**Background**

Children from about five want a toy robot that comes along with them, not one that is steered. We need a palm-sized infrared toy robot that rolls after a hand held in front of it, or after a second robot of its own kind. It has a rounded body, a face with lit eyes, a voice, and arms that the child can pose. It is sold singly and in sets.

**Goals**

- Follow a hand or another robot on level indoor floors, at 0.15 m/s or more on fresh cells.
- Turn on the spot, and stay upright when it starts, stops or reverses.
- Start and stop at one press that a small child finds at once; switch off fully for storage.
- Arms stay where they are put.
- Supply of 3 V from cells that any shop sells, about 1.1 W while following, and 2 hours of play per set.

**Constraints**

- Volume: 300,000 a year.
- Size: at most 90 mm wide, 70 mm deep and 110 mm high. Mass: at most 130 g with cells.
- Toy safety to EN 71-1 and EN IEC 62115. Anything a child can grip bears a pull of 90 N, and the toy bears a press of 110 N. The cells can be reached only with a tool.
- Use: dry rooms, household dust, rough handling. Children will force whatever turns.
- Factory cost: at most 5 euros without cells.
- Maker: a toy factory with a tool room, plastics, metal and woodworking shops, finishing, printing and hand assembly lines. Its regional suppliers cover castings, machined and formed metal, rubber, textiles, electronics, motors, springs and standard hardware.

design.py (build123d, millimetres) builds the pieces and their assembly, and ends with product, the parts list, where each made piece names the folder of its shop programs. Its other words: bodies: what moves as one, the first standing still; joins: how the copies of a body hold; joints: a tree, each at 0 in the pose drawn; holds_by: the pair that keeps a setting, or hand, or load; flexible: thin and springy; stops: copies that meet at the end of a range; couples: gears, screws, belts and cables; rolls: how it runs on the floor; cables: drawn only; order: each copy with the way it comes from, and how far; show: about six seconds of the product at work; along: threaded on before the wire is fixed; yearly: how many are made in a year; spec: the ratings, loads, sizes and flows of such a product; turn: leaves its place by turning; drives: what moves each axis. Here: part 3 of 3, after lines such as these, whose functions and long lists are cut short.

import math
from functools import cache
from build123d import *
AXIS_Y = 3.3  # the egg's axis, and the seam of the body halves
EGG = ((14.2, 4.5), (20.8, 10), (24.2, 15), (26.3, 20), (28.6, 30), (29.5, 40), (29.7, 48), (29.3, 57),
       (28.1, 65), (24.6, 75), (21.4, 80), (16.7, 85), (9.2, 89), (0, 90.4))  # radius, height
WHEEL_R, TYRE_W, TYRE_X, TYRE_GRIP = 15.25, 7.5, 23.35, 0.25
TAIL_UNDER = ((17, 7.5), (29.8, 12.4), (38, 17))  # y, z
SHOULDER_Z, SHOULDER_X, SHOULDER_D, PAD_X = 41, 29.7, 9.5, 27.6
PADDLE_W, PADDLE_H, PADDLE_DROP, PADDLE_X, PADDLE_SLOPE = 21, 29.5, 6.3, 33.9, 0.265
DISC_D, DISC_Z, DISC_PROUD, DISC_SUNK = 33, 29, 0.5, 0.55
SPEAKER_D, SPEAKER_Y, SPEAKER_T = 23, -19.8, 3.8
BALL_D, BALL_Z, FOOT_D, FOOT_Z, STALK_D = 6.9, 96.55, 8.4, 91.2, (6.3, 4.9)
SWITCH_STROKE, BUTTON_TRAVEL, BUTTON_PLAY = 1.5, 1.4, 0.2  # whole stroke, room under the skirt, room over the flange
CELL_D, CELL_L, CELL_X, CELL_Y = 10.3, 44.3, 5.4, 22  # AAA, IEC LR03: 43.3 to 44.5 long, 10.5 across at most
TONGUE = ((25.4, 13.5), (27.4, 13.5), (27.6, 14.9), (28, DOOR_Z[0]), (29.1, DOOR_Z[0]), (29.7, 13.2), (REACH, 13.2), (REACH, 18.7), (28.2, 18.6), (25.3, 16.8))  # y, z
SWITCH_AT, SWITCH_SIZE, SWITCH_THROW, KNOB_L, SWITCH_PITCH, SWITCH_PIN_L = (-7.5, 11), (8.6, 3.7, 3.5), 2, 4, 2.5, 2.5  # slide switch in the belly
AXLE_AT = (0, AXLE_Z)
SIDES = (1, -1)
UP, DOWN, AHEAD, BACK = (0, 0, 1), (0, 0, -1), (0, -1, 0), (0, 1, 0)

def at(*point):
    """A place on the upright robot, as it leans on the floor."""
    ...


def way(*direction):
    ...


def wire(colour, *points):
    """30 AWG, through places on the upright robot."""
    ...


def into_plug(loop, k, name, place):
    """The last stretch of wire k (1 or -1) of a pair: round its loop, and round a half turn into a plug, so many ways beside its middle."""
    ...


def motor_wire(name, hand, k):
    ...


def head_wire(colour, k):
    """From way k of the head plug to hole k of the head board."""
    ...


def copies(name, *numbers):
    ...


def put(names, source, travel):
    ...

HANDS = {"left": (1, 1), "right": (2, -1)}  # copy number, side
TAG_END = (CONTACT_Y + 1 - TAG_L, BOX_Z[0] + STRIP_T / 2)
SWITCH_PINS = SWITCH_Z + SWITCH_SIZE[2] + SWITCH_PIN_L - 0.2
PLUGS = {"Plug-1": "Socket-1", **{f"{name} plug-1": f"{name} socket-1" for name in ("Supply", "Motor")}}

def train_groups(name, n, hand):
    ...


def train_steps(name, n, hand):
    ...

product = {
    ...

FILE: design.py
    # Cell rail: two AAA cells in series, 2 to 3 V; 0.35 A running, and 0.95 A at most with both motors at rest under full voltage and the speaker at its peak.
    # The fuse sits on the plus contact's own tag, ahead of the switch and of every wire; switch, plug J1 and tracks carry 1 A.
    # 5 V rail: step-up converter U4 from the cell rail, 45 mA, for the controller U1, the eyes, the emitters and the receivers.
    # Left and right motor: MOSFET bridges Q2 to Q5 and Q6 to Q9 (4 A) on the cell rail, by J2, two wires each, 0.35 A at stall. Speaker: transistor Q1, by J3, two wires.
    # U1 reads each motor's current on a shunt, holds it to the 4 mN m that can't tip the robot when backing, and cuts a motor that is held for 0.5 s.
    # Emitters and receivers are soldered to the main board, on pins of U1. There are no brakes or encoders.
    # J4, four wires: left eye (Q10), right eye (Q11), button, ground. A second press ramps all bridge inputs to low, which cuts both motors.
    "cables": [
        wire("red", (*SWITCH_AT, SWITCH_PINS), (-8.6, 12.4, 17.6), (-12.4, 14.6, 20.6), (-13.6, 15.6, 26), (-13.6, 15.6, 39), (-13.8, 14.4, 43.6), *into_plug("supply", -1, "supply", -1)),
        wire("black", (CELL_X, *TAG_END), (10.5, 13.8, 19), (13.6, 15.6, 25), (13.6, 15.6, 39), (9, 13.8, 44.6), (-9, 13.8, 45.6), *into_plug("supply", 1, "supply", 1)),
        *[motor_wire(f"{name} motor", hand, k) for name, (_, hand) in HANDS.items() for k in SIDES],
        *[wire("white", (2 * k, SPEAKER_Y + 2.5, DISC_Z + SPEAKER_D / 2 - 2.3), (2 * k + 0.8, -15.7, 41.5), *into_plug("speaker", k, "speaker", k / 2)) for k in SIDES],
        *[head_wire(colour, k) for k, colour in enumerate(("red", "blue", "green", "black"))],
    ],
    "order": [
        *[group for name, (n, hand) in HANDS.items() for group in train_groups(name, n, hand)],
        {"group": "drive", "steps": [
            {"put": ["Gear frame-1"]}, *[put([f"Motor-{n}", f"Rotor-{n}"], (-hand, 0, 0), 24) for n, hand in HANDS.values()],
            *[step for name, (n, hand) in HANDS.items() for step in train_steps(name, n, hand)]]},
        {"group": "eyes", "steps": [
            {"put": ["Head board-1"]}, put(["Tact switch-1", "Tact plunger-1"], UP, 4), put(copies("Eye LED", 1, 2), DOWN, 4), put("Light box-1", AHEAD, 14)]},
        {"group": "controller", "steps": [
            {"put": ["Main board-1"]}, put([*PLUGS.values(), *copies("Receiver", 1, 2)], DOWN, 5), put("Head socket-1", UP, 5),
            put(copies("Emitter", 1, 2, 3, 4), DOWN, 5), put("Sensor holder-1", DOWN, 8)]},
        {"group": "neck", "steps": [
            {"put": ["Neck band-1"]}, put("@controller", UP, 10), put(copies("Screw", 5, 6), UP, 8), put("Head plug-1", UP, 5)]},
        {"group": "head", "steps": [
            {"put": ["Dome-1"]}, {"put": ["Face lens-1"], "path": [way(0, 3, 0), way(0, 0, -30)]}, put("Antenna-1", DOWN, 45),
            put("@eyes", DOWN, 30), put(copies("Long screw", 1, 2), DOWN, 32), put("@neck", DOWN, 12), put(copies("Screw", 7, 8), DOWN, 14)]},
        {"group": "minus contact", "steps": [{"put": ["Cell contact-1"]}, put("Cell spring-1", UP, 3)]},
        {"group": "bridge", "steps": [{"put": ["Bridge contact-1"]}, put("Cell spring-2", DOWN, 3)]},
        {"group": "back", "steps": [
            {"put": ["Rear body-1"]}, *[put(name, BACK, 22) for name in ("@minus contact", "Cell contact-2", "@bridge")], put("Door nut-1", UP, 12),
            {"put": ["Slide switch-1", "Switch knob-1"], "path": [way(0, 0, KNOB_L + 0.3), way(0, -14, 0)]}, put("Fuse-1", AHEAD, 18)]},
        {"put": ["Front body-1"]},
        put("Chest disc-1", AHEAD, 10), put("Speaker-1", BACK, 26), put("@drive", BACK, 24), put("@head", BACK, 34),
        *[put(f"@{name} arm", BACK, 14) for name in HANDS], put(list(PLUGS), BACK, 8),
        put("@back", BACK, 36), put(copies("Screw", 9, 10, 11), BACK, 32), put("Roller-1", BACK, 14), put("Roller pin-1", (1, 0, 0), 12),
        put(copies("Cell", 1, 2), BACK, 18), put("Screw keeper-1", BACK, 10),
        {"put": ["Battery door-1"], "turn": {"at": at(0, *TONGUE[5]), "axis": [-1, 0, 0], "angle": 6}, "path": [way(0, 0.4, 1.5), way(0, 20, 0)]},
        put("Door screw-1", BACK, 12),
    ],
    "show": [
        {"move": {"power": SWITCH_THROW}, "seconds": 0.3}, {"move": {"button": BUTTON_TRAVEL}, "seconds": 0.3}, {"move": {"button": 0}, "seconds": 0.3}, {"light": True, "seconds": 0.5},
        {"move": {"left arm": -80, "right arm": -80}, "seconds": 0.9},
        {"move": {"roll": 200}, "seconds": 1.8},
        {"move": {"left arm": -170, "right arm": 30}, "seconds": 0.7},
        {"move": {"roll": 80, "left arm": 0, "right arm": 0}, "seconds": 1.3},
        {"move": {"button": BUTTON_TRAVEL}, "seconds": 0.3}, {"move": {"button": 0}, "seconds": 0.3},
    ],
    "spec": {"size": [80, 62, 100], "grams": 110, "volts": 3, "watts": 1.1, "run_hours": 2,
             # A toy bears a pull of 90 N on what a child can grip, and a squeeze of 110 N.
             "loads": [{"on": "Arm-1", "newtons": 90, "way": [1, 0, 0], "at": at(PADDLE_X + PADDLE_SLOPE * (18 - PADDLE_DROP) + 2, AXIS_Y, SHOULDER_Z - 18)},
                       {"on": "Wheel rim-1", "newtons": 90, "way": [1, 0, 0], "at": at(TYRE_X, *AXLE_AT)},
                       {"on": "Battery door-1", "newtons": 90, "way": [0, 1, 0], "at": at(0, *TAIL_UNDER[2])},
                       {"on": "Antenna-1", "newtons": 110, "way": [0, 0, -1], "at": at(0, AXIS_Y, BALL_Z + BALL_D / 2)},
                       {"on": "Dome-1", "newtons": 110, "way": [0, 0, -1], "at": at(EGG[-2][0], AXIS_Y, EGG[-2][1])}]},
}
